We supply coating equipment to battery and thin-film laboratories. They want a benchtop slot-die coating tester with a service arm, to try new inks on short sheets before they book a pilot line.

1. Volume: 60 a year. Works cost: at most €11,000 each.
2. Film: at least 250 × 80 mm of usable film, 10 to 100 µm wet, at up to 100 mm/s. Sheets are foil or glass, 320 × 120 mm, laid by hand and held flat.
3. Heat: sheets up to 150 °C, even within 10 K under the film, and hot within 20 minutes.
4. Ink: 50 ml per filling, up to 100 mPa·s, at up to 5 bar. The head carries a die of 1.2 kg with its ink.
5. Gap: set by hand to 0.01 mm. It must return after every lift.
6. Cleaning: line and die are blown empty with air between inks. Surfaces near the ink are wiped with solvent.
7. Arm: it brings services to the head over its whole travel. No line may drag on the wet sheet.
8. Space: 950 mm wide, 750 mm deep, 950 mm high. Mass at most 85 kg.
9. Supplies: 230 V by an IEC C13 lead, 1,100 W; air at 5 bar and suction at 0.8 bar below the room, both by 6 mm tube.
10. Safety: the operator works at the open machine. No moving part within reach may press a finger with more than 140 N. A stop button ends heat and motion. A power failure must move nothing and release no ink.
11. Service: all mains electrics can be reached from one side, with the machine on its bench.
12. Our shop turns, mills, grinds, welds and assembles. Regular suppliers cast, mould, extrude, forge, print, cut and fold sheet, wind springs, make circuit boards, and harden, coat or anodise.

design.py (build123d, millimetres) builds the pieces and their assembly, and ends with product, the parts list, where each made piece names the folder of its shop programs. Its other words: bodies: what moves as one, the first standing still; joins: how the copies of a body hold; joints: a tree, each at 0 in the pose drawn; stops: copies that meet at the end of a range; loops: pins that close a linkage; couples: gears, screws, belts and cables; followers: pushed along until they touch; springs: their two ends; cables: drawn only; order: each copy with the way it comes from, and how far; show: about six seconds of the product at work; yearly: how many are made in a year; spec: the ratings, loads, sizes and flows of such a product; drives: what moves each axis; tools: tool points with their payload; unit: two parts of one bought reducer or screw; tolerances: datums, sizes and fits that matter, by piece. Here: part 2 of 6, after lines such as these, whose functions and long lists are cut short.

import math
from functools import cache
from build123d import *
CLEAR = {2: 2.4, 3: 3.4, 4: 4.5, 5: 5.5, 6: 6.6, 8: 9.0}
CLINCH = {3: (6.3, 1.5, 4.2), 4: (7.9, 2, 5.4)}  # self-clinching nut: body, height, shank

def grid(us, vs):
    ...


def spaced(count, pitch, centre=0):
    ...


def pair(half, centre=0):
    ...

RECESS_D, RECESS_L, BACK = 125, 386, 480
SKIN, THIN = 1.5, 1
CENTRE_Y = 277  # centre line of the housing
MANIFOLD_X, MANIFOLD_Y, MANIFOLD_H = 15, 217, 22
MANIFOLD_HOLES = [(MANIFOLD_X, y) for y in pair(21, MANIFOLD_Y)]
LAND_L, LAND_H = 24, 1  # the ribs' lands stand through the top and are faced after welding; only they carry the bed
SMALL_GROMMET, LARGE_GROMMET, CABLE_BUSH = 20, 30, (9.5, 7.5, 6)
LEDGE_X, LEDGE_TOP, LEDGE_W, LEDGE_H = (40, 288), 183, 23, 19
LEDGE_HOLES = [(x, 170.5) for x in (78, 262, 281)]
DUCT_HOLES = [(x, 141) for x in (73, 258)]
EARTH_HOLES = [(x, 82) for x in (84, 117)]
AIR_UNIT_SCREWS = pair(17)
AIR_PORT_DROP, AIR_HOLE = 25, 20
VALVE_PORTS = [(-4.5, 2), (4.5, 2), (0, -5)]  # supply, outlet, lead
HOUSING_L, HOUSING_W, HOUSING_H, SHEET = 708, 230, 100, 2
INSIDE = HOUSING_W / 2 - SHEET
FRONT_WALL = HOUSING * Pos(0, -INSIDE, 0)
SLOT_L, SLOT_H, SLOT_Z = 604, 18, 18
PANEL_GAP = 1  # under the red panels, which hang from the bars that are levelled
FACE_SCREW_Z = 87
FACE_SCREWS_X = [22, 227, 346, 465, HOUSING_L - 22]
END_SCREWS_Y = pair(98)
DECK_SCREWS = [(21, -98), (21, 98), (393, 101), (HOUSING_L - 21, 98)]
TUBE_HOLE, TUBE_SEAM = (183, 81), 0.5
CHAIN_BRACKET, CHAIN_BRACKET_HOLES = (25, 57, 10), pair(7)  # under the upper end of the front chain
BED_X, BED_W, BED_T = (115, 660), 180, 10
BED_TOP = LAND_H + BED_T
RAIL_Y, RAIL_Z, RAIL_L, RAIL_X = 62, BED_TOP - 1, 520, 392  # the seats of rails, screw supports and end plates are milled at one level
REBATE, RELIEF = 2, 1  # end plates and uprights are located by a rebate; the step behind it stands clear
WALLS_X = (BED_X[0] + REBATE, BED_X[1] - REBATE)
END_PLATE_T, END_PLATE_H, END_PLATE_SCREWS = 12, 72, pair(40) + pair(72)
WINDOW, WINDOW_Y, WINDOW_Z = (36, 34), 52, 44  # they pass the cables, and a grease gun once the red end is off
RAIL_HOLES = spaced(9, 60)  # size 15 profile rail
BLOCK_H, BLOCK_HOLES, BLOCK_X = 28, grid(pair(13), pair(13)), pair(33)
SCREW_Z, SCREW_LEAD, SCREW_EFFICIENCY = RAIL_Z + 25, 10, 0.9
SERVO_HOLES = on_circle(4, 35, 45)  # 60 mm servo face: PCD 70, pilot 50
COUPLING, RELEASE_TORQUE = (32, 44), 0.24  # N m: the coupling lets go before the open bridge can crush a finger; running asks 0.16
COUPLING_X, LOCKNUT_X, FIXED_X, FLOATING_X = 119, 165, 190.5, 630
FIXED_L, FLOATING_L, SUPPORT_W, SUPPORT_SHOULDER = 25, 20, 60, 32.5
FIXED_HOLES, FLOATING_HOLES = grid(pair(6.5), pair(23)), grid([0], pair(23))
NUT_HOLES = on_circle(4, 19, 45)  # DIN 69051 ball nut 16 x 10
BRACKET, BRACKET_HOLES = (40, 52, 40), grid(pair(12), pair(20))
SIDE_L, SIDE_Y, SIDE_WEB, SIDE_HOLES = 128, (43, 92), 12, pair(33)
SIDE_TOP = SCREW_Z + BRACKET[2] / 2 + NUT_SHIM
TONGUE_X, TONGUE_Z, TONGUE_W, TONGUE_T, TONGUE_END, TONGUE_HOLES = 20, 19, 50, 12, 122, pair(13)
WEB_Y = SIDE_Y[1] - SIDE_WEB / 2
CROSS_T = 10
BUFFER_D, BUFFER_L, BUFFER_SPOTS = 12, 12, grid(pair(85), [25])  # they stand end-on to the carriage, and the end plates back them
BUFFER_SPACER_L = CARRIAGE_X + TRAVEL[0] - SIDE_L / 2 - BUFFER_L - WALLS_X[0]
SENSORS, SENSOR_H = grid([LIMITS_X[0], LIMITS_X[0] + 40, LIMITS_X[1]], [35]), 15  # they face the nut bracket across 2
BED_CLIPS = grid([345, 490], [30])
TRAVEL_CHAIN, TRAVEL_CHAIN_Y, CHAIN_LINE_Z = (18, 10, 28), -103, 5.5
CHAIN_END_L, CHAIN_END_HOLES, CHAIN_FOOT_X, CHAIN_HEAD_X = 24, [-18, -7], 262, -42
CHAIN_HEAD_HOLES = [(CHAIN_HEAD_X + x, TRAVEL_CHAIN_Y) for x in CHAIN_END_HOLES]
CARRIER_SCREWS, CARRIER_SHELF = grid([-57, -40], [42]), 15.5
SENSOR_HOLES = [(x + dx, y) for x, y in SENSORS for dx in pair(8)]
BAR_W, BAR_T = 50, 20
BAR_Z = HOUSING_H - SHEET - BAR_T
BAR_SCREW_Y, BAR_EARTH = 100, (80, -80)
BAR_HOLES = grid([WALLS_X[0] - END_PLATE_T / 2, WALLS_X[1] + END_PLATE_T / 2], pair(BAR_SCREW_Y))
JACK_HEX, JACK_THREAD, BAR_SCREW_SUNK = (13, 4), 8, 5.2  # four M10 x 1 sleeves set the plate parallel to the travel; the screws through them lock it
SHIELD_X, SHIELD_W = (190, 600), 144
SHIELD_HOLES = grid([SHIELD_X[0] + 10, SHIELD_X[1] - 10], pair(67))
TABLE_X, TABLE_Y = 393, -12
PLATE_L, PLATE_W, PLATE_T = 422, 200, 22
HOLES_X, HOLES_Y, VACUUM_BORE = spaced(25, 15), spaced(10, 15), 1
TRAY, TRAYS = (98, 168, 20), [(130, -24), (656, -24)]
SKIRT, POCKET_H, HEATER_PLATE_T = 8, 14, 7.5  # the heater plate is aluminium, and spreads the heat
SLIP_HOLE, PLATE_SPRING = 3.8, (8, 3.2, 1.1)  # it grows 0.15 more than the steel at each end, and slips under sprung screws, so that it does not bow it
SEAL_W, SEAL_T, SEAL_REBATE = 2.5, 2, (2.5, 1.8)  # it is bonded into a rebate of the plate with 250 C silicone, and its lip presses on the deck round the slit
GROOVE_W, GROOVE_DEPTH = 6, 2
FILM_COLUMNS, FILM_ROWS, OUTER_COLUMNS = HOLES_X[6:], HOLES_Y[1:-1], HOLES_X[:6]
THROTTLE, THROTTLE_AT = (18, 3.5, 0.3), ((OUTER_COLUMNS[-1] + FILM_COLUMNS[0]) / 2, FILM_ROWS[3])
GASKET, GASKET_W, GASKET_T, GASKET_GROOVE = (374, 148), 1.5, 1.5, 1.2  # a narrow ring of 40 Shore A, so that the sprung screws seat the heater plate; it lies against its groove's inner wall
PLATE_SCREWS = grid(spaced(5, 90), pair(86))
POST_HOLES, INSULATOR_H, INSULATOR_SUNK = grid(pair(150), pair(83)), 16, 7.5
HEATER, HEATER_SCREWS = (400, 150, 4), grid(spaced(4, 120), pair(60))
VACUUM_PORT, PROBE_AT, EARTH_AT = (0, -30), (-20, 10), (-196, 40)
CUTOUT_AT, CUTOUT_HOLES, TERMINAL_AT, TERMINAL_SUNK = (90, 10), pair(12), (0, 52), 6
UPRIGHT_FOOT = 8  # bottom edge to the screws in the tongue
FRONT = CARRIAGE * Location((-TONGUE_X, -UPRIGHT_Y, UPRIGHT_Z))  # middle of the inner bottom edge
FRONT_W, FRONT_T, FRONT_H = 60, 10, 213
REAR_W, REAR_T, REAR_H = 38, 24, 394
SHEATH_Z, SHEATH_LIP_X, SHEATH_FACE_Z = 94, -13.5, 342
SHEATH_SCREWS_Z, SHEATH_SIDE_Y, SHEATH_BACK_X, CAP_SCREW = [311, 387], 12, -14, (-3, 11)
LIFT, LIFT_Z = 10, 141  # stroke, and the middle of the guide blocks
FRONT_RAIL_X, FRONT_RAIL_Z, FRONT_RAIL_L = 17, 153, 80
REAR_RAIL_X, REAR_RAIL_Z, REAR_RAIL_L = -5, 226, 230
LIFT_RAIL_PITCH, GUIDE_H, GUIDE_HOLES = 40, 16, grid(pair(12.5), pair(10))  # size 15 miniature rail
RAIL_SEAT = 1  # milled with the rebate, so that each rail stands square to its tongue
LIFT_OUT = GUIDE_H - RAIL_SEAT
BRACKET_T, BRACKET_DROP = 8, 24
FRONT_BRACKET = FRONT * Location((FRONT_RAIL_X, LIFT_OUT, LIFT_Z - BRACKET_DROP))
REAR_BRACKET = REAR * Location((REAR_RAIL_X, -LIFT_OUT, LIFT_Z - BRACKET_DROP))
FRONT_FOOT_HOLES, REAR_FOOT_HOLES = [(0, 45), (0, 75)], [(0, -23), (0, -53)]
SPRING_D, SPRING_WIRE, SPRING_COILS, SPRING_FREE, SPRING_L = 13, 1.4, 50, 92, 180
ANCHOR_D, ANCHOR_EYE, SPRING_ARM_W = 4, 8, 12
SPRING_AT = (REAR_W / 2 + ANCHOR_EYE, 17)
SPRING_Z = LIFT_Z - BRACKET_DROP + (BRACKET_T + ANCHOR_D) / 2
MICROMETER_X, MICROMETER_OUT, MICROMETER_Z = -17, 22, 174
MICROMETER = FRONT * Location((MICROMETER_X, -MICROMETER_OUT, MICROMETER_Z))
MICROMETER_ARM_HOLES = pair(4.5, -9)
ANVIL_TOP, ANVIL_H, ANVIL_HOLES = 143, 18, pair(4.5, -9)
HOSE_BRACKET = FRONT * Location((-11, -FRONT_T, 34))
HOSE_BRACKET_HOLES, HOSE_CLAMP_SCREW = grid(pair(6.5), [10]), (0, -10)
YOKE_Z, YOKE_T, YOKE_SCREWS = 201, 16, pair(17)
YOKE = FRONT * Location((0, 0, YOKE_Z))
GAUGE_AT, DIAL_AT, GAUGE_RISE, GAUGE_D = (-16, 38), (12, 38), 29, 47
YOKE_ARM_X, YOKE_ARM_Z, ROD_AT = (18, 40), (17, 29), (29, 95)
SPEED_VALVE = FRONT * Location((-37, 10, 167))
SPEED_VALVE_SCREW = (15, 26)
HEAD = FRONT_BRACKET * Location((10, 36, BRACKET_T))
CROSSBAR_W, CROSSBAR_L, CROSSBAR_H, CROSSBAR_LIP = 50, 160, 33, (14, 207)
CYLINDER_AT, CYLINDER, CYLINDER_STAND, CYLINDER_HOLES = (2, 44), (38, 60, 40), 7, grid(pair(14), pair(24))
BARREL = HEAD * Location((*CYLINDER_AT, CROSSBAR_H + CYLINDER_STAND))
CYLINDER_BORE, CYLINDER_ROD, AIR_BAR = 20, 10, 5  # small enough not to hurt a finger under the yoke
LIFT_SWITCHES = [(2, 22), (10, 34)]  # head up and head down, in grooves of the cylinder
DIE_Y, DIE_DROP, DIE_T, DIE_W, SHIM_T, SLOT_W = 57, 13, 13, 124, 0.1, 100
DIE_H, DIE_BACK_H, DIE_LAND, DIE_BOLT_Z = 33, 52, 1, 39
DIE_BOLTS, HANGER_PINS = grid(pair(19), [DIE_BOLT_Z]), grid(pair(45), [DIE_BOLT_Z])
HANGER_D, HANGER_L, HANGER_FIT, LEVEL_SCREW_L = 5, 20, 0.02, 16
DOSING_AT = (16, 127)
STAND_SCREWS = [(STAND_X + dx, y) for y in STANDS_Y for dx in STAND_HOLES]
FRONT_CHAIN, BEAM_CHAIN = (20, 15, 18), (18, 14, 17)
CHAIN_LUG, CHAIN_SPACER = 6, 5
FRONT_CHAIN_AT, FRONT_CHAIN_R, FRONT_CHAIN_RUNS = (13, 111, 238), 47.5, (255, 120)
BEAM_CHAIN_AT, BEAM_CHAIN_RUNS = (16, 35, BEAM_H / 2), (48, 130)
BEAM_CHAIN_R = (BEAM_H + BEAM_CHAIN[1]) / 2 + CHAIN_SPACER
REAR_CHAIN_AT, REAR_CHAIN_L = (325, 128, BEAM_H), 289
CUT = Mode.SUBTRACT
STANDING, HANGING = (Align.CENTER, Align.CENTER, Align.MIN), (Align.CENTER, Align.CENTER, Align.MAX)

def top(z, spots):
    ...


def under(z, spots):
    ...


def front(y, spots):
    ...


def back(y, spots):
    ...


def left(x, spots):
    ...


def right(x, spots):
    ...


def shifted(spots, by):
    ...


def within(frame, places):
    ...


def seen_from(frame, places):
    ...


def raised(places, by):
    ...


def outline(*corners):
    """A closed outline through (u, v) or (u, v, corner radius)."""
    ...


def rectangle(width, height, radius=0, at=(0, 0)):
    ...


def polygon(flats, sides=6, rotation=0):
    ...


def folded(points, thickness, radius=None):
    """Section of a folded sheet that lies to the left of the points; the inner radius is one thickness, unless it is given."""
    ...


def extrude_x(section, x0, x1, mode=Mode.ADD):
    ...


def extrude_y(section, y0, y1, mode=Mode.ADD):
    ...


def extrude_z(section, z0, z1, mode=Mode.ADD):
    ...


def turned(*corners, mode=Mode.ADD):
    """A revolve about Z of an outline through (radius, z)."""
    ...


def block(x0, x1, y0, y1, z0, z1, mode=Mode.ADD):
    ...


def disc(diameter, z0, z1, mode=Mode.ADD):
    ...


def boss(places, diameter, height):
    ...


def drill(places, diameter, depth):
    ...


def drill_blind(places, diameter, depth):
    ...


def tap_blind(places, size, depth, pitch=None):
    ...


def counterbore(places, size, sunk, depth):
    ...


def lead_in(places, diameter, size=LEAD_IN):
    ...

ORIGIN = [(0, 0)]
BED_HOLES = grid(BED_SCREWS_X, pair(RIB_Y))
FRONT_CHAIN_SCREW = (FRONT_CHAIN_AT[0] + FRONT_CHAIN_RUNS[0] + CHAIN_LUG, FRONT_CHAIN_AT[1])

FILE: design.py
@cache
def make_air_unit(side_ports):
    """Filter-regulator, or liquid trap: wall bracket, head, knob and bowl."""
    with BuildPart() as part:
        extrude_y(rectangle(46, 24, 2), 0, 2)
        block(-12, 12, 0, 8, -12, 12)
        extrude_z(rectangle(26, 34, 3, (0, 24)), -AIR_PORT_DROP - 10, 12)
        boss(top(12, [(0, 24)]), 24, 20)
        boss(under(-AIR_PORT_DROP - 10, [(0, 24)]), 28, 50)
        drill(back(2, grid(AIR_UNIT_SCREWS, [0])), CLEAR[4], 2)
        drill(front(7, grid(pair(3.5), [-AIR_PORT_DROP])), 6.2, 6)
        if side_ports:  # the shop's air in, and the purge line out
            drill(left(-13, [(24, -AIR_PORT_DROP)]) + right(13, [(24, -AIR_PORT_DROP)]), 6.2, 6)
    return part.part


@cache
def make_air_valve(coils=1, depth=28):
    """Wall bracket, body, coils, and the silencer on its exhaust."""
    with BuildPart() as part:
        extrude_y(rectangle(46, 24, 2), 0, 2)
        extrude_z(rectangle(26, depth, 2, (0, 2 + depth / 2)), -AIR_PORT_DROP - 12, -AIR_PORT_DROP + 10)
        for y in spaced(coils, depth / coils, depth / 2):
            extrude_z(rectangle(22, depth / coils - 2, 3, (0, y)), -AIR_PORT_DROP + 10, 12)
        boss(under(-AIR_PORT_DROP - 12, [(0, 16)]), 10, 14)
        drill(back(2, grid(AIR_UNIT_SCREWS, [0])), CLEAR[4], 2)
        ports = front(2, shifted(VALVE_PORTS, (0, -AIR_PORT_DROP)))
        drill(ports[:2], 6.2, 6)
        drill(ports[2:], 4.2, 6)
    return part.part


@cache
def make_vacuum_inlet():
    with BuildPart() as part:
        extrude_x(outline((-30, 0), (-30, -MANIFOLD_H + 1), (-10, -MANIFOLD_H), (12, -MANIFOLD_H), (30, -MANIFOLD_H, 2), (30, 0)), -9, 9)
        block(-9, -6, -6, -3, -MANIFOLD_H, -6, CUT)
        drill(left(-9, [(5, -12)]) + right(9, [(0, -12)]), 8, 7)
        counterbore(under(-MANIFOLD_H, shifted(MANIFOLD_HOLES, (-MANIFOLD_X, -MANIFOLD_Y))), 4, 7, MANIFOLD_H)
    return part.part


@cache
def make_cable_duct():
    (x0, _), (x1, _) = DUCT_HOLES
    with BuildPart() as part:
        block(-20, x1 - x0 + 20, 0, 22, -12, 12)
        block(-20, x1 - x0 + 20, SKIN, 22, SKIN - 12, 12 - SKIN, CUT)
        with Locations(((x1 - x0) / 2, 15, 0)), GridLocations(18, 1, 12, 1):
            Box(7, 14, 24, mode=CUT)
        drill(front(0, [(0, 0), (x1 - x0, 0)]), CLEAR[5], SKIN)
    return part.part


EARTH_TAPS = top(0, [(x - EARTH_HOLES[0][0], 0) for x, _ in EARTH_HOLES])


@cache
def make_earth_bar():
    with BuildPart() as part:
        block(-8, EARTH_HOLES[1][0] - EARTH_HOLES[0][0] + 8, -5, 5, -9, 0)
        drill(EARTH_TAPS, 4, 9)
        drill(back(5, grid(spaced(4, 6, 16.5), [-4.5])), 4.2, 10)
    return part.part


@cache
def make_chain_ledge():
    with BuildPart() as part:
        extrude_x(folded([(0, -LEDGE_H), (0, 0), (-LEDGE_W, 0)], SKIN), *LEDGE_X)
        drill(back(0, shifted(LEDGE_HOLES, (0, -LEDGE_TOP))), CLEAR[4], SKIN)
        drill(top(0, shifted([FRONT_CHAIN_SCREW], (0, -RECESS_D))), CLINCH[3][2], SKIN)
    return part.part


# ================================================================ cable chains: they lie in the XZ plane, the loop's centre at the origin
# both ends of each are fixed, and its links are drawn as one piece
def chain_band(radius, runs, half):
    with BuildSketch() as sketch:
        if radius:
            Circle(radius + half)
            Circle(radius - half, mode=CUT)
            Rectangle(2 * radius, 4 * radius, align=(Align.MIN, Align.CENTER), mode=CUT)
        for run, z in zip(runs, pair(radius)):
            with Locations((0, z)):
                Rectangle(run, 2 * half, align=(Align.MIN, Align.CENTER))
    return sketch.sketch


def along_chain(radius, runs, s):
    """The place s along a chain from the end of its lower run."""
    if s <= runs[0]:
        return Location((runs[0] - s, 0, -radius))
    angle = min((s - runs[0]) / radius, math.pi)
    return Rot(0, math.degrees(angle), 0) * Pos(radius * angle + runs[0] - s, 0, -radius)


def chain_links(size, radius, runs):
    width, height, pitch = size
    length = sum(runs) + math.pi * radius
    count = round(length / pitch)
    extrude_y(chain_band(radius, runs, height / 2), -width / 2, width / 2)
    extrude_y(chain_band(radius, runs, height / 2 - 2), 2.5 - width / 2, width / 2 - 2.5, CUT)
    joints = [along_chain(radius, runs, k * length / count) for k in range(1, count)]
    with Locations(*joints):
        Box(0.4 * pitch, width - 5, height + 2, mode=CUT)
        with Locations((0, width / 2, 0), (0, -width / 2, 0)):
            Box(1.4, 2.4, height + 2, mode=CUT)


def chain_lug(x, z, way=1):
    extrude_z(rectangle(2 * CHAIN_LUG + 2, 12, at=(x + way * (CHAIN_LUG - 1), 0)), z, z + 2)
    drill(under(z, [(x + way * CHAIN_LUG, 0)]), CLEAR[3], 2)


@cache
def make_front_chain():
    height = FRONT_CHAIN[1]
    with BuildPart() as part:
        chain_links(FRONT_CHAIN, FRONT_CHAIN_R, FRONT_CHAIN_RUNS)
        chain_lug(FRONT_CHAIN_RUNS[0], -FRONT_CHAIN_R - height / 2)
        chain_lug(FRONT_CHAIN_RUNS[1], FRONT_CHAIN_R - height / 2)
    return part.part


CHAIN_END = Pos(FRONT_CHAIN_AT) * Pos(FRONT_CHAIN_RUNS[1] + CHAIN_LUG, 0, FRONT_CHAIN_R - FRONT_CHAIN[1] / 2)
CHAIN_END_OUT = CENTRE_Y - HOUSING_W / 2 - FRONT_CHAIN_AT[1]
CHAIN_BRACKET_SCREWS = within(CHAIN_END, back(CHAIN_END_OUT + SHEET, grid(CHAIN_BRACKET_HOLES, [-CHAIN_BRACKET[2] / 2])))


@cache
def make_chain_bracket():
    width, length, height = CHAIN_BRACKET
    with BuildPart() as part:
        block(-width / 2, width / 2, CHAIN_END_OUT - length, CHAIN_END_OUT, -height, 0)
        tap_blind(back(CHAIN_END_OUT, grid(CHAIN_BRACKET_HOLES, [-height / 2])), 4, 8)
        drill(top(0, ORIGIN), 3, height)
    return part.part


@cache
def make_beam_chain():
    inside = BEAM_CHAIN_R - BEAM_CHAIN[1] / 2
    with BuildPart() as part:
        chain_links(BEAM_CHAIN, BEAM_CHAIN_R, BEAM_CHAIN_RUNS)
        chain_lug(BEAM_CHAIN_RUNS[0], -inside - 2)
        chain_lug(BEAM_CHAIN_RUNS[1], inside)
    return part.part


@cache
def make_rear_chain():
    with BuildPart() as part:
        chain_links(BEAM_CHAIN, 0, [REAR_CHAIN_L])
        chain_lug(0, -BEAM_CHAIN[1] / 2, -1)
        chain_lug(REAR_CHAIN_L, -BEAM_CHAIN[1] / 2)
    return part.part


# ================================================================ housing and travel drive
RAIL_SCREWS = grid([RAIL_X + x for x in RAIL_HOLES], pair(RAIL_Y))
SUPPORT_HOLES = shifted(FIXED_HOLES, (FIXED_X, 0)) + shifted(FLOATING_HOLES, (FLOATING_X, 0))
BED_END_HOLES = grid(END_PLATE_SCREWS, [(LAND_H + RAIL_Z) / 2])
SIDE_BLOCK_HOLES = [hole for x in BLOCK_X for hole in shifted(BLOCK_HOLES, (x, RAIL_Y))]
CROSS_HOLES = grid(SIDE_HOLES, pair(WEB_Y)) + BRACKET_HOLES
BLOCK_TOP = RAIL_Z + BLOCK_H
BLOCK_TAPS = top(BLOCK_H, BLOCK_HOLES)


@cache
def make_bed():
    with BuildPart() as part:
        block(*BED_X, -BED_W / 2, BED_W / 2, LAND_H, RAIL_Z)
        block(WALLS_X[0] + RELIEF, WALLS_X[1] - RELIEF, -BED_W / 2, BED_W / 2, RAIL_Z, BED_TOP)
        for y in pair(RAIL_Y):  # rail seats
            block(*BED_X, y - 7.6, y + 7.6, RAIL_Z, BED_TOP, CUT)
        for x, length in ((FIXED_X, FIXED_L), (FLOATING_X, FLOATING_L)):  # seats of the screw's supports
            extrude_z(rectangle(length + 8, SUPPORT_W + 8, 6.5, (x, 0)), RAIL_Z, BED_TOP, CUT)
        drill(top(BED_TOP, RAIL_SCREWS), 4, BED_T)
        drill(top(BED_TOP, SUPPORT_HOLES), 5, BED_T)
        drill(top(BED_TOP, SENSOR_HOLES + BED_CLIPS), 3, BED_T)
        counterbore(top(BED_TOP, BED_HOLES), 5, 5.5, BED_T)
        tap_blind(left(BED_X[0], BED_END_HOLES) + right(BED_X[1], BED_END_HOLES), 5, 12)
    return part.part


def end_plate(*foot):
    """Its outer face is x = 0; its rebate sits on the bed's end. The foot is the outline's front bottom corner."""
    y = INSIDE - 0.5
    extrude_x(outline(*foot, (y, LAND_H), (y, END_PLATE_H), (-y, END_PLATE_H)), 0, END_PLATE_T)
    block(END_PLATE_T - REBATE, END_PLATE_T, -y, y, LAND_H, RAIL_Z, CUT)
    for middle in pair(WINDOW_Y):
        extrude_x(rectangle(*WINDOW, 8, (middle, WINDOW_Z)), 0, END_PLATE_T, CUT)
    drill(left(0, BED_END_HOLES), CLEAR[5], END_PLATE_T)
    drill(left(0, BUFFER_SPOTS), 5, END_PLATE_T)
    tap_blind(top(END_PLATE_H, grid([END_PLATE_T / 2], pair(BAR_SCREW_Y))), 5, 13)


@cache
def make_motor_end_plate(tapped=True):
    notch = -BED_W / 2 - 2, 16  # way for the lines to the travel chain
    with BuildPart() as part:
        end_plate((0.5 - INSIDE, notch[1]), (*notch, 6.5), (notch[0], LAND_H))
        drill(left(0, [(0, SCREW_Z)]), 50.05, 4)
        drill(left(0, [(0, SCREW_Z)]), 34, END_PLATE_T)
        if tapped:
            drill(left(0, shifted(SERVO_HOLES, (0, SCREW_Z))), 5, END_PLATE_T)
    return part.part


@cache
def make_far_end_plate():
    with BuildPart() as part:
        end_plate((0.5 - INSIDE, LAND_H))
    return part.part


@cache
def make_levelling_sleeve():
    flats, height = JACK_HEX
    with BuildPart() as part:
        extrude_z(polygon(flats), 0, height)
        disc(10, height, height + JACK_THREAD)
        disc(5.6, 0, height + JACK_THREAD, CUT)
    return part.part


def rail_section(width, height, waist, play=0):
    w, h = width / 2 + play, height + play
    side = [(w, 0), (w, waist - 2 + play), (w - 1.5, waist - 0.5 + play), (w - 1.5, waist + 0.5 - play), (w, waist + 2 - play), (w, h)]
    return outline(*side, *[(-y, z) for y, z in side[::-1]])


@cache
def make_travel_rail():
    with BuildPart() as part:
        extrude_x(rail_section(15, 15, 9.5), -RAIL_L / 2, RAIL_L / 2)
        counterbore(top(15, grid(RAIL_HOLES, [0])), 4, 5.3, 15)
    return part.part


@cache
def make_travel_block():
    with BuildPart() as part:
        block(-20, 20, -17, 17, 4.3, BLOCK_H)
        block(-30.7, 30.7, -16.5, 16.5, 4.8, BLOCK_H - 1)  # end caps and wipers
        boss(right(30.7, [(0, BLOCK_H - 5)]), 6, 6)  # grease nipple
        extrude_x(rail_section(15, 15, 9.5, 0.04), -31, 31, CUT)
        drill(BLOCK_TAPS, 4, 6)
    return part.part


@cache
def make_servo():
    with BuildPart() as part:
        extrude_z(rectangle(60, 60, 3), -7, 0)
        extrude_z(polygon(60, 8, 22.5), -90, -7)
        disc(50, 0, 3)
        disc(14.08, -30, 3, CUT)
        drill(top(0, SERVO_HOLES), CLEAR[5], 7)
        block(-38, -30, -8, 8, -44, -24)  # power socket
        block(-38, -30, -8, 8, -84, -66)  # encoder socket
    return part.part


@cache
def make_servo_shaft():
    with BuildPart() as part:
        turned((0, -29.9), (7, -29.9), (7, 29.5), (6.5, 30), (0, 30))
    return part.part


@cache
def make_coupling(outside, length, first, second):
    """Clamp coupling: two slit hubs, each drawn shut by its own screw."""
    with BuildPart() as part:
        disc(outside, 0, length)
        disc(first, 0, length / 2 + 1, CUT)
        disc(second, length / 2, length, CUT)
        for z in (0, length * 2 / 3):
            block(0, outside / 2, -0.4, 0.4, z, z + length / 3, CUT)
        for z in spaced(3, length / 10, length / 2):
            turned((outside / 2 - 1.5, z - 0.4), (outside / 2, z - 0.4), (outside / 2, z + 0.4), (outside / 2 - 1.5, z + 0.4), mode=CUT)
    return part.part


@cache
def make_safety_coupling():
    """Two clamp hubs; between them sprung balls sit in detents, under the ring that sets their torque."""
    outside, length = COUPLING
    with BuildPart() as part:
        add(make_coupling(outside, length, 14, 10))
        turned((outside / 2 - 2, length / 2 - 6), (outside / 2 + 3, length / 2 - 6, 1), (outside / 2 + 3, length / 2 + 6, 1), (outside / 2 - 2, length / 2 + 6))
    return part.part


@cache
def make_ball_screw():
    """From the coupling end: drive stub, lock nut thread, fixed journal, track, floating journal."""
    stub, track, end = LOCKNUT_X - 15, FIXED_X + 17.5, FLOATING_X - 8
    with BuildPart() as part:
        turned((0, stub), (5, stub), (5, LOCKNUT_X), (6, LOCKNUT_X), (6, track), (8, track), (8, end), (5, end), (5, end + 16), (0, end + 16))
    return part.part


@cache
def make_ball_nut():
    with BuildPart() as part:
        disc(48, -10, 0)
        extrude_z(rectangle(40, 50), -10, 0, Mode.INTERSECT)
        disc(28, 0, 40)
        block(-3.5, 3.5, -42, -23, -9, -1)  # grease elbow, with its nipple toward the motor
        boss(under(-9, [(0, -38)]), 6, 7)
        disc(16.08, -10, 40, CUT)
        drill(top(0, NUT_HOLES), CLEAR[5], 10)
    return part.part


def support_housing(length, holes):
    y = SUPPORT_W / 2
    extrude_x(outline((-y, 0), (y, 0), (y, SUPPORT_SHOULDER), (17, SUPPORT_SHOULDER), (17, 43), (-17, 43), (-17, SUPPORT_SHOULDER), (-y, SUPPORT_SHOULDER)), -length / 2, length / 2)
    drill(right(length / 2, [(0, SCREW_Z - RAIL_Z)]), 18.08, length)
    drill(top(SUPPORT_SHOULDER, holes), CLEAR[5], SUPPORT_SHOULDER)


@cache
def make_fixed_support():
    with BuildPart() as part:
        support_housing(FIXED_L, FIXED_HOLES)
        drill(right(4, [(0, SCREW_Z - RAIL_Z)]), 24.08, 8)
    return part.part


@cache
def make_fixed_rings():
    with BuildPart() as part:
        disc(18, -17.5, 17.5)
        disc(24, -3.97, 3.97)
        disc(12, -17.5, 17.5, CUT)
    return part.part


@cache
def make_floating_support():
    with BuildPart() as part:
        support_housing(FLOATING_L, FLOATING_HOLES)
    return part.part


@cache
def make_lock_nut():
    with BuildPart() as part:
        extrude_z(rectangle(19, 19, 3), 0, 8)
        disc(12, 0, 8, CUT)
    return part.part


@cache
def make_nut_bracket():
    length, width, height = BRACKET
    with BuildPart() as part:
        Box(length, width, height)
        drill(left(-length / 2, ORIGIN), 28.05, length)
        lead_in(left(-length / 2, ORIGIN), 28.05)
        tap_blind(left(-length / 2, NUT_HOLES) + top(height / 2, BRACKET_HOLES), 5, 12)
    return part.part


@cache
def make_carriage_side():
    with BuildPart() as part:
        block(-SIDE_L / 2, SIDE_L / 2, *SIDE_Y, BLOCK_TOP, SIDE_TOP)
        block(-SIDE_L / 2, SIDE_L / 2, SIDE_Y[1] - SIDE_WEB, SIDE_Y[1], TONGUE_Z - TONGUE_T / 2, BLOCK_TOP)
        x0, x1 = pair(TONGUE_W / 2, TONGUE_X)
        tongue = outline((x0 - 8, WEB_Y), (x1 + 8, WEB_Y), (x1 + 8, SIDE_Y[1]), (x1, SIDE_Y[1], 7), (x1, TONGUE_END), (x0, TONGUE_END), (x0, SIDE_Y[1], 7), (x0 - 8, SIDE_Y[1]))
        extrude_z(tongue, *pair(TONGUE_T / 2, TONGUE_Z))
        counterbore(top(SIDE_TOP, SIDE_BLOCK_HOLES), 4, 6, SIDE_TOP - BLOCK_TOP)
        tap_blind(top(SIDE_TOP, grid(SIDE_HOLES, [WEB_Y])), 5, 12)
        tap_blind(back(TONGUE_END, [(TONGUE_X + x, TONGUE_Z) for x in TONGUE_HOLES]), 5, 15)
        tap_blind(back(SIDE_Y[1], [(-x, z) for x, z in CARRIER_SCREWS]), 3, 6)
    return part.part


@cache
def make_carriage_plate():
    with BuildPart() as part:
        extrude_z(rectangle(88, 2 * SIDE_Y[1], 4), 0, CROSS_T)
        drill(top(CROSS_T, CROSS_HOLES), CLEAR[5], CROSS_T)
    return part.part


@cache
def make_buffer():
    with BuildPart() as part:
        disc(5, -10, 0)
        turned((0, 0), (BUFFER_D / 2, 0), (BUFFER_D / 2, BUFFER_L, 1.5), (0, BUFFER_L))
    return part.part


BUFFER_TAP = top(BUFFER_SPACER_L, ORIGIN)


@cache
def make_buffer_spacer():
    with BuildPart() as part:
        disc(5, -10, 0)
        extrude_z(polygon(10), 0, BUFFER_SPACER_L)
        drill(BUFFER_TAP, 5, 12)
    return part.part


@cache
def make_travel_sensor():
    with BuildPart() as part:
        extrude_z(rectangle(28, 14, 1), 0, SENSOR_H)
        drill(top(SENSOR_H, grid(pair(8), [0])), CLEAR[3], SENSOR_H)
    return part.part


@cache
def make_travel_chain_end():
    """The chain leaves it at x = 0."""
    width, height, _ = TRAVEL_CHAIN
    with BuildPart() as part:
        block(-CHAIN_END_L, 0, -width / 2, width / 2, 0, CHAIN_LINE_Z + height / 2)
        block(-CHAIN_END_L, 0, 2 - width / 2, width / 2 - 2, SKIN, CHAIN_LINE_Z + height / 2, CUT)
        drill(top(SKIN, grid(CHAIN_END_HOLES, [0])), CLEAR[3], SKIN)
    return part.part


CARRIER_TOP = 2 * TRAVEL_CHAIN[2]


@cache
def make_chain_carrier():
    """It takes the travel chain's moving end; its shelf leads the lines out through the slot, clear of the slot's edge."""
    y, head, shelf = -SIDE_Y[1], (CHAIN_HEAD_X - CHAIN_END_L, -32), (-112, -56)
    with BuildPart() as part:
        extrude_x(folded([(TRAVEL_CHAIN_Y - TRAVEL_CHAIN[0] / 2, CARRIER_TOP - SKIN), (y - SKIN, CARRIER_TOP - SKIN), (y - SKIN, 30)], SKIN), *head)
        extrude_x(folded([(y - SKIN, 30), (y - SKIN, CARRIER_SHELF), (-HOUSING_W / 2 - 4, CARRIER_SHELF)], SKIN), *shelf)
        extrude_y(outline((shelf[0], 30), (head[1], 30), (head[1], 48), (head[0], 48)), y - SKIN, y)
        drill(back(y, CARRIER_SCREWS), CLEAR[3], SKIN)
        drill(top(CARRIER_TOP, CHAIN_HEAD_HOLES), CLINCH[3][2], SKIN)
    return part.part


def top_bar(side):
    """A bar along the front (-1) or rear (1) of the housing: it carries the plate, the deck and the red panels."""
    own = lambda spots: [(x, y) for x, y in spots if y * side > 0]
    posts = own(shifted(POST_HOLES, (TABLE_X, TABLE_Y)))
    block(SHEET, HOUSING_L - SHEET, *pair(BAR_W / 2, side * (INSIDE - BAR_W / 2)), 0, BAR_T)
    counterbore(top(BAR_T, own(BAR_HOLES)), 5, BAR_SCREW_SUNK, BAR_T)
    tap_blind(under(0, own(BAR_HOLES)), 10, JACK_THREAD, pitch=1)
    drill(top(BAR_T, posts), 12.2, INSULATOR_SUNK)
    counterbore(under(0, posts), 5, 5, BAR_T)  # wide round its M4 screws: the hot plate grows by 0.5 at each post
    tap_blind(top(BAR_T, own(DECK_SCREWS)), 4, 7.5)
    tap_blind(under(0, own(SHIELD_HOLES)), 3, 7)
    ends = own(grid([0], END_SCREWS_Y))[0][1], FACE_SCREW_Z - BAR_Z
    face = (back if side > 0 else front)(side * INSIDE, grid(FACE_SCREWS_X, [ends[1]]))
    tap_blind(face + left(SHEET, [ends]) + right(HOUSING_L - SHEET, [ends]), 4, 7.5)


@cache
def make_front_bar():
    with BuildPart() as part:
        top_bar(-1)
        block(*pair(6, TUBE_HOLE[0]), -INSIDE, BAR_W - INSIDE, 0, 9, CUT)  # way for the vacuum tube
        tap_blind(under(0, [BAR_EARTH]), 4, 9.5)
    return part.part


@cache
def make_rear_bar():
    with BuildPart() as part:
        top_bar(1)
    return part.part


def long_panel():
    block(0, HOUSING_L, -SHEET, 0, PANEL_GAP, HOUSING_H)
    extrude_y(rectangle(SLOT_L, SLOT_H, SLOT_H / 2, (HOUSING_L / 2, SLOT_Z)), -SHEET, 0, CUT)
    drill(back(0, grid(FACE_SCREWS_X, [FACE_SCREW_Z])), CLEAR[4], SHEET)


@cache
def make_red_front():
    with BuildPart() as part:
        long_panel()
        drill(back(0, [TUBE_HOLE]), CABLE_BUSH[0], SHEET)
        block(*pair(TUBE_SEAM / 2, TUBE_HOLE[0]), -SHEET, 0, TUBE_HOLE[1], HOUSING_H, CUT)
        drill(seen_from(FRONT_WALL, CHAIN_BRACKET_SCREWS), CLEAR[4], SHEET)
    return part.part


@cache
def make_red_rear():
    with BuildPart() as part:
        long_panel()
    return part.part


@cache
def make_red_end():
    with BuildPart() as part:
        extrude_y(folded([(0, HOUSING_H), (0, PANEL_GAP), (14, PANEL_GAP)], SHEET), 0.2 - INSIDE, INSIDE - 0.2)
        drill(left(0, grid(END_SCREWS_Y, [FACE_SCREW_Z])), CLEAR[4], SHEET)
    return part.part


@cache
def make_deck():
    (x0, x1), y = pair(PLATE_L / 2 + 1, TABLE_X), TABLE_Y + PLATE_W / 2 + 1
    a, b, w = SHEET + 0.2, HOUSING_L - SHEET - 0.2, INSIDE - 0.2
    with BuildPart() as part:
        extrude_z(outline((a, -w), (x0, -w), (x0, y, 1), (x1, y, 1), (x1, -w), (b, -w), (b, w), (a, w)), 0, SHEET)
        drill(under(0, DECK_SCREWS), CLEAR[4], SHEET)
    return part.part


@cache
def make_tray():
    length, width, height = TRAY
    with BuildPart() as part:
        for span, run, way in ((length, width, extrude_y), (width, length, extrude_x)):
            way(folded([(-span / 2, height), (-span / 2, 0), (span / 2, 0), (span / 2, height)], THIN), 2 * THIN - run / 2, run / 2 - 2 * THIN)
        for x in pair(length / 2 - 0.5):  # the corners are welded shut and dressed; the beads are left out
            block(x - 0.5, x + 0.5, -width / 2, width / 2, 3, height)
        for y in pair(width / 2 - 0.5):
            block(1.2 - length / 2, length / 2 - 1.2, y - 0.5, y + 0.5, 3, height)
    return part.part

# ================================================================ vacuum plate
@cache
def make_vacuum_plate():
    with BuildPart() as part:
        extrude_z(rectangle(PLATE_L, PLATE_W, 1.5), 0, PLATE_T)
        extrude_z(rectangle(PLATE_L - 2 * SKIRT, PLATE_W - 2 * SKIRT, 9), 0, POCKET_H, CUT)
        extrude_z(seal_band(), 0, SEAL_REBATE[1], CUT)
        with BuildSketch(Plane.XY.offset(POCKET_H)):  # vacuum grooves
            for columns, rows in ((FILM_COLUMNS, FILM_ROWS), (OUTER_COLUMNS, FILM_ROWS), (HOLES_X, pair(HOLES_Y[-1]))):
                with Locations(*grid([(columns[0] + columns[-1]) / 2], rows)):
                    SlotCenterToCenter(columns[-1] - columns[0], GROOVE_W)
            for x, rows in ((VACUUM_PORT[0], FILM_ROWS), (HOLES_X[0], HOLES_Y)):
                with Locations((x, 0)):
                    SlotCenterToCenter(rows[-1] - rows[0], GROOVE_W, rotation=90)
        extrude(amount=GROOVE_DEPTH, mode=CUT)
        extrude_z(gasket_band(GROOVE_W), POCKET_H, POCKET_H + GASKET_GROOVE, CUT)
        tap_blind(under(POCKET_H, PLATE_SCREWS), 3, 5.3)
        drill(top(PLATE_T, grid(HOLES_X, HOLES_Y)), VACUUM_BORE, PLATE_T - POCKET_H)
    return part.part


def seal_band():
    with BuildSketch() as sketch:
        RectangleRounded(PLATE_L + 2 * SEAL_W, PLATE_W + 2 * SEAL_W, 4)
        RectangleRounded(PLATE_L - 2 * SEAL_REBATE[0], PLATE_W - 2 * SEAL_REBATE[0], 3, mode=CUT)
    return sketch.sketch


def gasket_band(width):
    with BuildSketch() as sketch:
        RectangleRounded(GASKET[0] + 2 * width, GASKET[1] + 2 * width, 4 + width)
        RectangleRounded(*GASKET, 4, mode=CUT)
    return sketch.sketch


@cache
def make_gasket():
    with BuildPart() as part:
        extrude_z(gasket_band(GASKET_W), 0, GASKET_T)
    return part.part


CUTOUT_SCREWS = [(CUTOUT_AT[0] + dx, CUTOUT_AT[1]) for dx in CUTOUT_HOLES]


@cache
def make_heater_plate_blank(thickness):
    with BuildPart() as part:
        extrude_z(rectangle(PLATE_L - 2 * SKIRT - 2, PLATE_W - 2 * SKIRT - 2, 9), 0, thickness)
        drill(under(0, PLATE_SCREWS), SLIP_HOLE, thickness)
        drill(under(0, POST_HOLES + [EARTH_AT]), 4, thickness)
        tap_blind(under(0, HEATER_SCREWS + CUTOUT_SCREWS + [TERMINAL_AT, PROBE_AT]), 3, 4.8)
        drill(under(0, [VACUUM_PORT]), 10, thickness)  # M10 x 1
    return part.part


def throttle_groove():
    return rectangle(*THROTTLE[:2], THROTTLE[1], THROTTLE_AT)


@cache
def make_heater_plate():
    with BuildPart() as part:
        add(make_heater_plate_blank(HEATER_PLATE_T))
        extrude_z(throttle_groove(), HEATER_PLATE_T - THROTTLE[2], HEATER_PLATE_T, CUT)
    return part.part


@cache
def make_heater():
    length, width, thickness = HEATER
    with BuildPart() as part:
        extrude_z(rectangle(length, width, 4), -thickness, 0)
        for size, spot in (((46, 22), shifted([VACUUM_PORT], (-8, 0))[0]), ((16, 16), PROBE_AT), ((38, 22), CUTOUT_AT), ((38, 24), TERMINAL_AT), ((20, 36), shifted([EARTH_AT], (2, -8))[0])):
            extrude_z(rectangle(*size, 3, spot), -thickness, 0, CUT)
        drill(top(0, HEATER_SCREWS), CLEAR[4], thickness)
    return part.part


@cache
def make_plate_seal():
    with BuildPart() as part:
        extrude_z(seal_band(), 0, SEAL_T)
    return part.part


@cache
def make_thermocouple():
    with BuildPart() as part:
        disc(3, -4, 0)
        extrude_z(polygon(7), 0, 4)
        disc(4.5, 4, 8)
    return part.part


@cache
def make_thermal_cutout():
    with BuildPart() as part:
        extrude_z(rectangle(32, 8, 4), 0, 1)
        disc(16, 0, 11)
        drill(top(1, grid(CUTOUT_HOLES, [0])), CLEAR[3], 1)
    return part.part


@cache
def make_heater_terminal():
    with BuildPart() as part:
        extrude_z(rectangle(32, 18, 1), 0, 12)
        counterbore(top(12, ORIGIN), 3, TERMINAL_SUNK, 12)
    return part.part


@cache
def make_vacuum_elbow():
    with BuildPart() as part:
        disc(10, -7, 0)
        extrude_z(polygon(14), 0, 15)
        boss(left(0, [(0, 9)]), 11, 20)
        disc(5, -7, 11, CUT)
        drill(left(-20, [(0, 9)]), 6.2, 20)
    return part.part


@cache
def make_heat_shield():
    with BuildPart() as part:
        block(*SHIELD_X, -SHIELD_W / 2, SHIELD_W / 2, -THIN, 0)
        drill(top(0, SHIELD_HOLES), CLEAR[3], THIN)
    return part.part


# ================================================================ bridge
def lift_rail_holes(length):
    return spaced((length + 10) // LIFT_RAIL_PITCH, LIFT_RAIL_PITCH)


UPRIGHT_HOLES = grid(TONGUE_HOLES, [UPRIGHT_FOOT])
FRONT_RAIL_HOLES = [(FRONT_RAIL_X, FRONT_RAIL_Z + z) for z in lift_rail_holes(FRONT_RAIL_L)]
REAR_RAIL_HOLES = [(REAR_RAIL_X, REAR_RAIL_Z + z) for z in lift_rail_holes(REAR_RAIL_L)]
ANVIL_SCREWS = [(MICROMETER_X, ANVIL_TOP + z) for z in ANVIL_HOLES]
YOKE_HOLES = grid(YOKE_SCREWS, [YOKE_Z + YOKE_T / 2 - 1])
BRACKET_GUIDE_HOLES = shifted(GUIDE_HOLES, (0, BRACKET_DROP))
GUIDE_TAPS = top(GUIDE_H, [(z, x) for x, z in GUIDE_HOLES])
ARM_SCREWS = within(MICROMETER, back(MICROMETER_OUT + LIFT_OUT + BRACKET_T, grid([0], MICROMETER_ARM_HOLES)))
SHEATH_SIDE, SHEATH_BACK = grid([SHEATH_SIDE_Y], SHEATH_SCREWS_Z), grid([SHEATH_BACK_X], SHEATH_SCREWS_Z)
UPPER_ANCHOR = right(REAR_W / 2, [(SPRING_AT[1], SPRING_Z + SPRING_L + ANCHOR_D / 2)])
LOWER_ANCHOR = back(SPRING_AT[1] + LIFT_OUT - ANCHOR_EYE, [(SPRING_AT[0] - REAR_RAIL_X, BRACKET_T / 2)])


def upright_seats(inward, width, rail_x, rail_z, rail_length):
    """The rebate that sits on the tongue, and the rail's seat, whose left wall the rail is pushed against."""
    block(-width / 2, width / 2, *sorted((0, inward * REBATE)), 0, UPRIGHT_FOOT + TONGUE_T / 2, CUT)
    extrude_y(rectangle(15.2, rail_length + 8, 3.5, (rail_x + 0.1, rail_z)), *sorted((0, inward * RAIL_SEAT)), CUT)


@cache
def make_front_upright():
    with BuildPart() as part:
        extrude_y(rectangle(FRONT_W, FRONT_H, 2, (0, FRONT_H / 2)), -FRONT_T, 0)
        extrude_y(rectangle(12, 18 + LIFT + 8, 3.5, (MICROMETER_X, MICROMETER_Z - 9 + LIFT / 2)), -FRONT_T, 0, CUT)  # the micrometer's arm rises in it
        upright_seats(-1, FRONT_W, FRONT_RAIL_X, FRONT_RAIL_Z, FRONT_RAIL_L)
        counterbore(front(-FRONT_T, UPRIGHT_HOLES), 5, 5, FRONT_T)
        drill(back(0, ANVIL_SCREWS + YOKE_HOLES), CLEAR[4], FRONT_T)
        tap_blind(back(-RAIL_SEAT, FRONT_RAIL_HOLES), 3, 6)
        tap_blind(seen_from(FRONT, within(SPEED_VALVE, back(-10, [SPEED_VALVE_SCREW]))), 3, 6)
        tap_blind(seen_from(FRONT, within(HOSE_BRACKET, front(0, HOSE_BRACKET_HOLES))), 3, 6)
    return part.part


@cache
def make_rear_upright(corner=1.5):
    with BuildPart() as part:
        extrude_z(rectangle(REAR_W, REAR_T, corner, (0, REAR_T / 2)), 0, REAR_H)
        upright_seats(1, REAR_W, REAR_RAIL_X, REAR_RAIL_Z, REAR_RAIL_L)
        tap_blind(UPPER_ANCHOR, 4, 10)
        drill(front(0, UPRIGHT_HOLES), CLEAR[5], REAR_T)
        tap_blind(front(RAIL_SEAT, REAR_RAIL_HOLES) + left(-REAR_W / 2, SHEATH_SIDE) + back(REAR_T, SHEATH_BACK), 3, 6)
        tap_blind(top(REAR_H, [CAP_SCREW]), 8, 12)
    return part.part


@cache
def make_upright_cover():
    x = REAR_W / 2
    with BuildPart() as part:
        extrude_z(folded([(x, REAR_T + 1), (-x - 1, REAR_T + 1), (-x - 1, -1), (x, -1)], 1), SHEATH_Z, REAR_H)
        block(SHEATH_LIP_X, x, -1, 0, SHEATH_Z, SHEATH_FACE_Z, CUT)  # opening for the rail
        drill(left(-x - 1, SHEATH_SIDE) + back(REAR_T + 1, SHEATH_BACK), CLEAR[3], 1)
    return part.part


@cache
def make_upright_cap():
    with BuildPart() as part:
        extrude_z(rectangle(REAR_W + 1, REAR_T + 2, 2, (-0.5, REAR_T / 2)), 0, SHEET)
        drill(under(0, [CAP_SCREW]), CLEAR[8], SHEET)
    return part.part


@cache
def make_low_head_screw():
    with BuildPart() as part:
        turned((0, -12), (4, -12), (4, 0), (7.5, 0), (7.5, 3, 0.5), (0, 3))
        extrude_z(polygon(4), 0, 3, CUT)
    return part.part


@cache
def make_lift_rail(length):
    with BuildPart() as part:
        extrude_x(rail_section(15, 10, 7), -length / 2, length / 2)
        counterbore(top(10, grid(lift_rail_holes(length), [0])), 3, 4.5, 10)
    return part.part


@cache
def make_lift_block():
    with BuildPart() as part:
        block(-13.5, 13.5, -16, 16, 4, GUIDE_H)
        block(-21, 21, -15.5, 15.5, 4.3, GUIDE_H - 0.5)
        extrude_x(rail_section(15, 10, 7, 0.04), -21, 21, CUT)
        drill(GUIDE_TAPS, 3, 4)
    return part.part


@cache
def make_front_lift_bracket():
    leg, web = 58, BRACKET_T + CROSSBAR_H
    with BuildPart() as part:
        block(-39, 16, 0, BRACKET_T, 0, leg)
        extrude_x(outline((0, 0), (85, 0), (85, BRACKET_T), (BRACKET_T, BRACKET_T, 3), (BRACKET_T, leg), (0, leg)), -9, 16)
        extrude_x(outline((0, 0), (36, 0), (36, BRACKET_T), (29, BRACKET_T, 5.5), (29, web), (BRACKET_T, web, 5.5), (BRACKET_T, leg), (0, leg)), -9, 9)
        drill(front(0, BRACKET_GUIDE_HOLES), CLEAR[3], BRACKET_T)
        drill(seen_from(FRONT_BRACKET, ARM_SCREWS), CLEAR[4], BRACKET_T)
        drill(under(0, FRONT_FOOT_HOLES), 5, BRACKET_T)
    return part.part


@cache
def make_rear_lift_bracket():
    x, end, _ = LOWER_ANCHOR[0].position
    x0, x1 = pair(SPRING_ARM_W / 2, x)
    with BuildPart() as part:
        block(-16, 16, -BRACKET_T, 0, 0, BRACKET_DROP + 17)
        extrude_z(outline((-16, 0), (-16, -63, 3), (16, -63, 3), (16, -14, 5.5), (x1, -14, 5), (x1, end), (x0, end), (x0, 0, 5.5)), 0, BRACKET_T)
        drill(back(0, BRACKET_GUIDE_HOLES), CLEAR[3], BRACKET_T)
        drill(under(0, REAR_FOOT_HOLES), 5, BRACKET_T)
        tap_blind(LOWER_ANCHOR, 4, 10)
    return part.part


@cache
def make_spring_anchor():
    with BuildPart() as part:
        disc(ANCHOR_D, -8, ANCHOR_EYE + 4)
        extrude_z(polygon(7), 0, 1.2)
        drill(left(-ANCHOR_D / 2, [(0, ANCHOR_EYE)]), 2, ANCHOR_D)
    return part.part


@cache
def make_counter_spring():
    with BuildPart() as part:
        disc(SPRING_D, 0, SPRING_L)
        disc(SPRING_D - 2 * SPRING_WIRE, 0, SPRING_L, CUT)
    return part.part


CROSSBAR_SCREWS = within(FRONT_BRACKET, top(BRACKET_T + 12, FRONT_FOOT_HOLES)) + within(REAR_BRACKET, top(BRACKET_T + 12, REAR_FOOT_HOLES))
LIP_SCREW = top(CROSSBAR_H, [(-CROSSBAR_W / 2 + 5, CROSSBAR_LIP[1] - 5)])
BOND_SCREW = back(CROSSBAR_LIP[1], [(-CROSSBAR_W / 2 + 4.5, 9)])


@cache
def make_crossbar():
    x, (lip, end) = CROSSBAR_W / 2, CROSSBAR_LIP
    with BuildPart() as part:
        extrude_z(outline((-x, 0, 1.5), (x, 0, 1.5), (x, CROSSBAR_L), (lip - x, CROSSBAR_L, 5.5), (lip - x, end, 1.5), (-x, end, 1.5)), 0, CROSSBAR_H)
        counterbore(raised(seen_from(HEAD, CROSSBAR_SCREWS), CROSSBAR_H - 12), 5, CROSSBAR_H - 12, CROSSBAR_H)
        tap_blind(top(CROSSBAR_H, shifted(CYLINDER_HOLES, CYLINDER_AT) + shifted(STAND_SCREWS, DOSING_AT)) + BOND_SCREW, 4, 10)
        tap_blind(LIP_SCREW, 3, 7)
        tap_blind(right(x, shifted(DIE_BOLTS, (DIE_Y, -DIE_DROP))), 5, 13)
        drill_blind(right(x, shifted(HANGER_PINS, (DIE_Y, -DIE_DROP))), HANGER_D - HANGER_FIT, HANGER_L / 2 + 2)
    return part.part


@cache
def make_micrometer_arm():
    end = MICROMETER_OUT + LIFT_OUT
    with BuildPart() as part:
        with BuildSketch(Plane.XY.offset(-10)) as plan:
            Circle(8.5)
            Rectangle(10, end, align=(Align.CENTER, Align.MIN))
            fillet(plan.vertices().filter_by_position(Axis.Y, 5, 8), 3.5)
        extrude(amount=10)
        block(-5, 5, 12, end, -18, -10)
        drill(top(0, ORIGIN), 9.5, 10)
        tap_blind(back(end, grid([0], MICROMETER_ARM_HOLES)), 4, 10)
    return part.part


@cache
def make_anvil():
    with BuildPart() as part:
        extrude_z(outline((-6, 0), (-6, -18, 5.5), (6, -18, 5.5), (6, 0)), -ANVIL_H, 0)
        tap_blind(back(0, grid([0], ANVIL_HOLES)), 4, 8)
    return part.part


@cache
def make_micrometer_sleeve():
    with BuildPart() as part:
        turned((2.55, -15), (4.75, -15), (4.75, 0), (6, 0), (6, 1), (5, 1), (5, 7), (6.5, 7), (6.5, 38), (2.5, 38), (2.5, 20), (2.55, 20))
        turned((6.2, 16), (6.5, 15.7), (6.5, 16.3), mode=CUT)  # seam of the sleeve
        with Locations(*front(-6.5, grid([0], spaced(9, 2, 16)))):  # scale
            Box(3, 0.3, 0.4, mode=CUT)
    return part.part


@cache
def make_micrometer_thimble():
    tip = ANVIL_TOP - MICROMETER_Z
    with BuildPart() as part:
        turned((0, tip), (2.5, tip), (2.5, 49), (6.6, 49), (6.6, 25), (7, 25), (7.6, 31), (7.6, 46), (7, 46), (7, 47), (8.2, 47), (8.2, 61, 1), (0, 61))
        for z in spaced(8, 1.5, tip + 9):  # the spindle's thread
            turned((2.2, z), (2.5, z - 0.4), (2.5, z + 0.4), mode=CUT)
        with Locations((0, 0, 28)), PolarLocations(7.5, 25):  # graduation
            Box(0.9, 0.25, 6, mode=CUT)
    return part.part


@cache
def make_hose_bracket():
    with BuildPart() as part:
        extrude_x(folded([(-16, 0), (0, 0), (0, 17)], SKIN), -13, 13)
        drill(back(0, HOSE_BRACKET_HOLES), CLEAR[3], SKIN)
        drill(under(0, [HOSE_CLAMP_SCREW]), CLEAR[3], SKIN)
    return part.part


HOSE_CLAMP_TAP = top(0, [HOSE_CLAMP_SCREW])


@cache
def make_hose_clamp():
    with BuildPart() as part:
        block(-6, 6, -15, -5, -8, 0)
        extrude_x(rectangle(19, 17, 4, (-10, -14.5)), -20, 8)
        extrude_x(rectangle(15, 13, 3, (-10, -14.5)), -20, 8, CUT)
        drill(HOSE_CLAMP_TAP, 3, 6)
    return part.part


@cache
def make_yoke():
    (x0, x1), (z0, z1) = YOKE_ARM_X, YOKE_ARM_Z
    with BuildPart() as part:
        extrude_z(outline((-24, 0), (24, 0), (24, 46, 6.5), (x1, 54, 2), (x1, 64), (0, 64, 3), (-24, 50, 3)), 0, YOKE_T)
        block(x0, x1, 56, 64, 0, z1)
        extrude_z(outline((x0, 56), (x1, 56), (x1, ROD_AT[1] + 11, 8), (x0, ROD_AT[1] + 11, 8)), z0, z1)
        drill(under(0, [GAUGE_AT]), 10, YOKE_T)  # M10 x 1
        drill(under(0, [DIAL_AT]), 8, YOKE_T)  # 8 mm indicator stem
        drill(right(24, [(DIAL_AT[1], YOKE_T / 2)]), 4, 24 - DIAL_AT[0])
        counterbore(top(z1, [ROD_AT]), 6, 4, z1 - z0)
        tap_blind(front(0, shifted(YOKE_HOLES, (0, -YOKE_Z))), 4, 12)
    return part.part


# The gauges lie along X; their origin is where the stem meets the yoke.
@cache
def make_gauge_case():
    with BuildPart() as part:
        boss(right(-8, [(0, GAUGE_RISE)]), GAUGE_D + 1, 18)
        boss(left(-8, [(0, GAUGE_RISE)]), GAUGE_D - 5, 4)
        boss(left(-12, [(0, GAUGE_RISE)]), 18, 1)
        drill(left(-13, [(0, GAUGE_RISE)]), 10, 0.8)
        disc(10, -7, 0)
        extrude_z(polygon(13), 0, 7)
    return part.part


@cache
def make_dial_case():
    with BuildPart() as part:
        boss(right(-17, [(0, GAUGE_RISE)]), GAUGE_D, 18)
        disc(8, -YOKE_T - 4, 8)
        disc(4.08, -YOKE_T - 4, GAUGE_RISE + 10, CUT)
    return part.part


@cache
def make_dial_bezel():
    with BuildPart() as part:
        boss(right(1, [(0, GAUGE_RISE)]), GAUGE_D + 1, 11)
        drill(right(12, [(0, GAUGE_RISE)]), GAUGE_D - 5, 11)
        disc(8.2, 0, 8, CUT)
    return part.part


@cache
def make_dial_face():
    with BuildPart() as part:
        boss(right(4.5, [(0, GAUGE_RISE)]), GAUGE_D - 5, 5)
        with Locations(*right(9.5, [(0, GAUGE_RISE)])):
            with PolarLocations(18, 20):  # scale
                Box(4, 0.4, 0.6, mode=CUT)
            Box(1, 17, 0.8, align=(Align.CENTER, Align.MIN, Align.MIN))  # hand
    return part.part


@cache
def make_dial_plunger():
    with BuildPart() as part:
        turned((0, 0), (2, 0, 1.5), (2, 75), (0, 75))
    return part.part


@cache
def make_cylinder():
    # its bore is drawn only round the rod
    width, length, height = CYLINDER
    with BuildPart() as part:
        extrude_z(rectangle(width, length, 2), 0, height)
        counterbore(top(height, CYLINDER_HOLES), 4, 5, height)
        disc(CYLINDER_ROD + 0.08, 6, height, CUT)
        drill(right(width / 2, [(-16, 12), (-16, 28)]), 4.2, 5)  # the lower port breathes; air at the upper one draws the rod in and lifts the head
        for y, _ in LIFT_SWITCHES:
            block(width / 2 - 4, width / 2, y - 2, y + 2, 0, height, CUT)
    return part.part


@cache
def make_lift_switch():
    with BuildPart() as part:
        Box(4, 4, 18, align=HANGING)
    return part.part


ROD_L = (YOKE * Pos(0, 0, YOKE_ARM_Z[0])).position.Z - BARREL.position.Z - 6 - LIFT
ROD_TAP = top(0, ORIGIN)


@cache
def make_cylinder_rod():
    with BuildPart() as part:
        disc(CYLINDER_ROD, -ROD_L, 0)
        drill(ROD_TAP, 6, 14)
    return part.part


def valve_ports(height):
    return top(height, ORIGIN) + under(0, ORIGIN)


@cache
def make_speed_valve():
    with BuildPart() as part:
        extrude_z(rectangle(18, 20, 3), 0, 22)
        block(7, 20, -10, -7, 21, 31)
        block(5, 9, -10, -4, 10, 22)
        boss(front(-10, [(-3, 13)]), 7, 2)  # throttle screw
        drill(valve_ports(22), 10, 8)
        drill(back(10, [(3, 6), (3, 16), (-3.5, 11)]), 4.2, 4)  # to the gauge, to the cylinder, and the ink valve's pilot air in
        drill(back(-7, [SPEED_VALVE_SCREW]), CLEAR[3], 3)
    return part.part


@cache
def make_brass_adaptor():
    with BuildPart() as part:
        turned((0, -6), (5, -6), (5, 0), (8, 0), (8, 4, 1), (6, 5), (6, 7), (0, 7))
        drill(top(7, ORIGIN), 5, 13)
    return part.part


@cache
def make_small_fitting():
    with BuildPart() as part:
        disc(5, -4, 0)
        extrude_z(polygon(9), 0, 4)
        disc(8, 4, 7)
        disc(2.5, -4, 7, CUT)
        disc(4.2, 2, 7, CUT)
    return part.part


# ================================================================ slot die: its parting face is x = 0
def die_half(side, height):
    taper = DIE_T - DIE_LAND
    extrude_y(outline((0, 0), (side * DIE_LAND, 0), (side * DIE_T, taper), (side * DIE_T, height), (0, height)), -DIE_W / 2, DIE_W / 2)
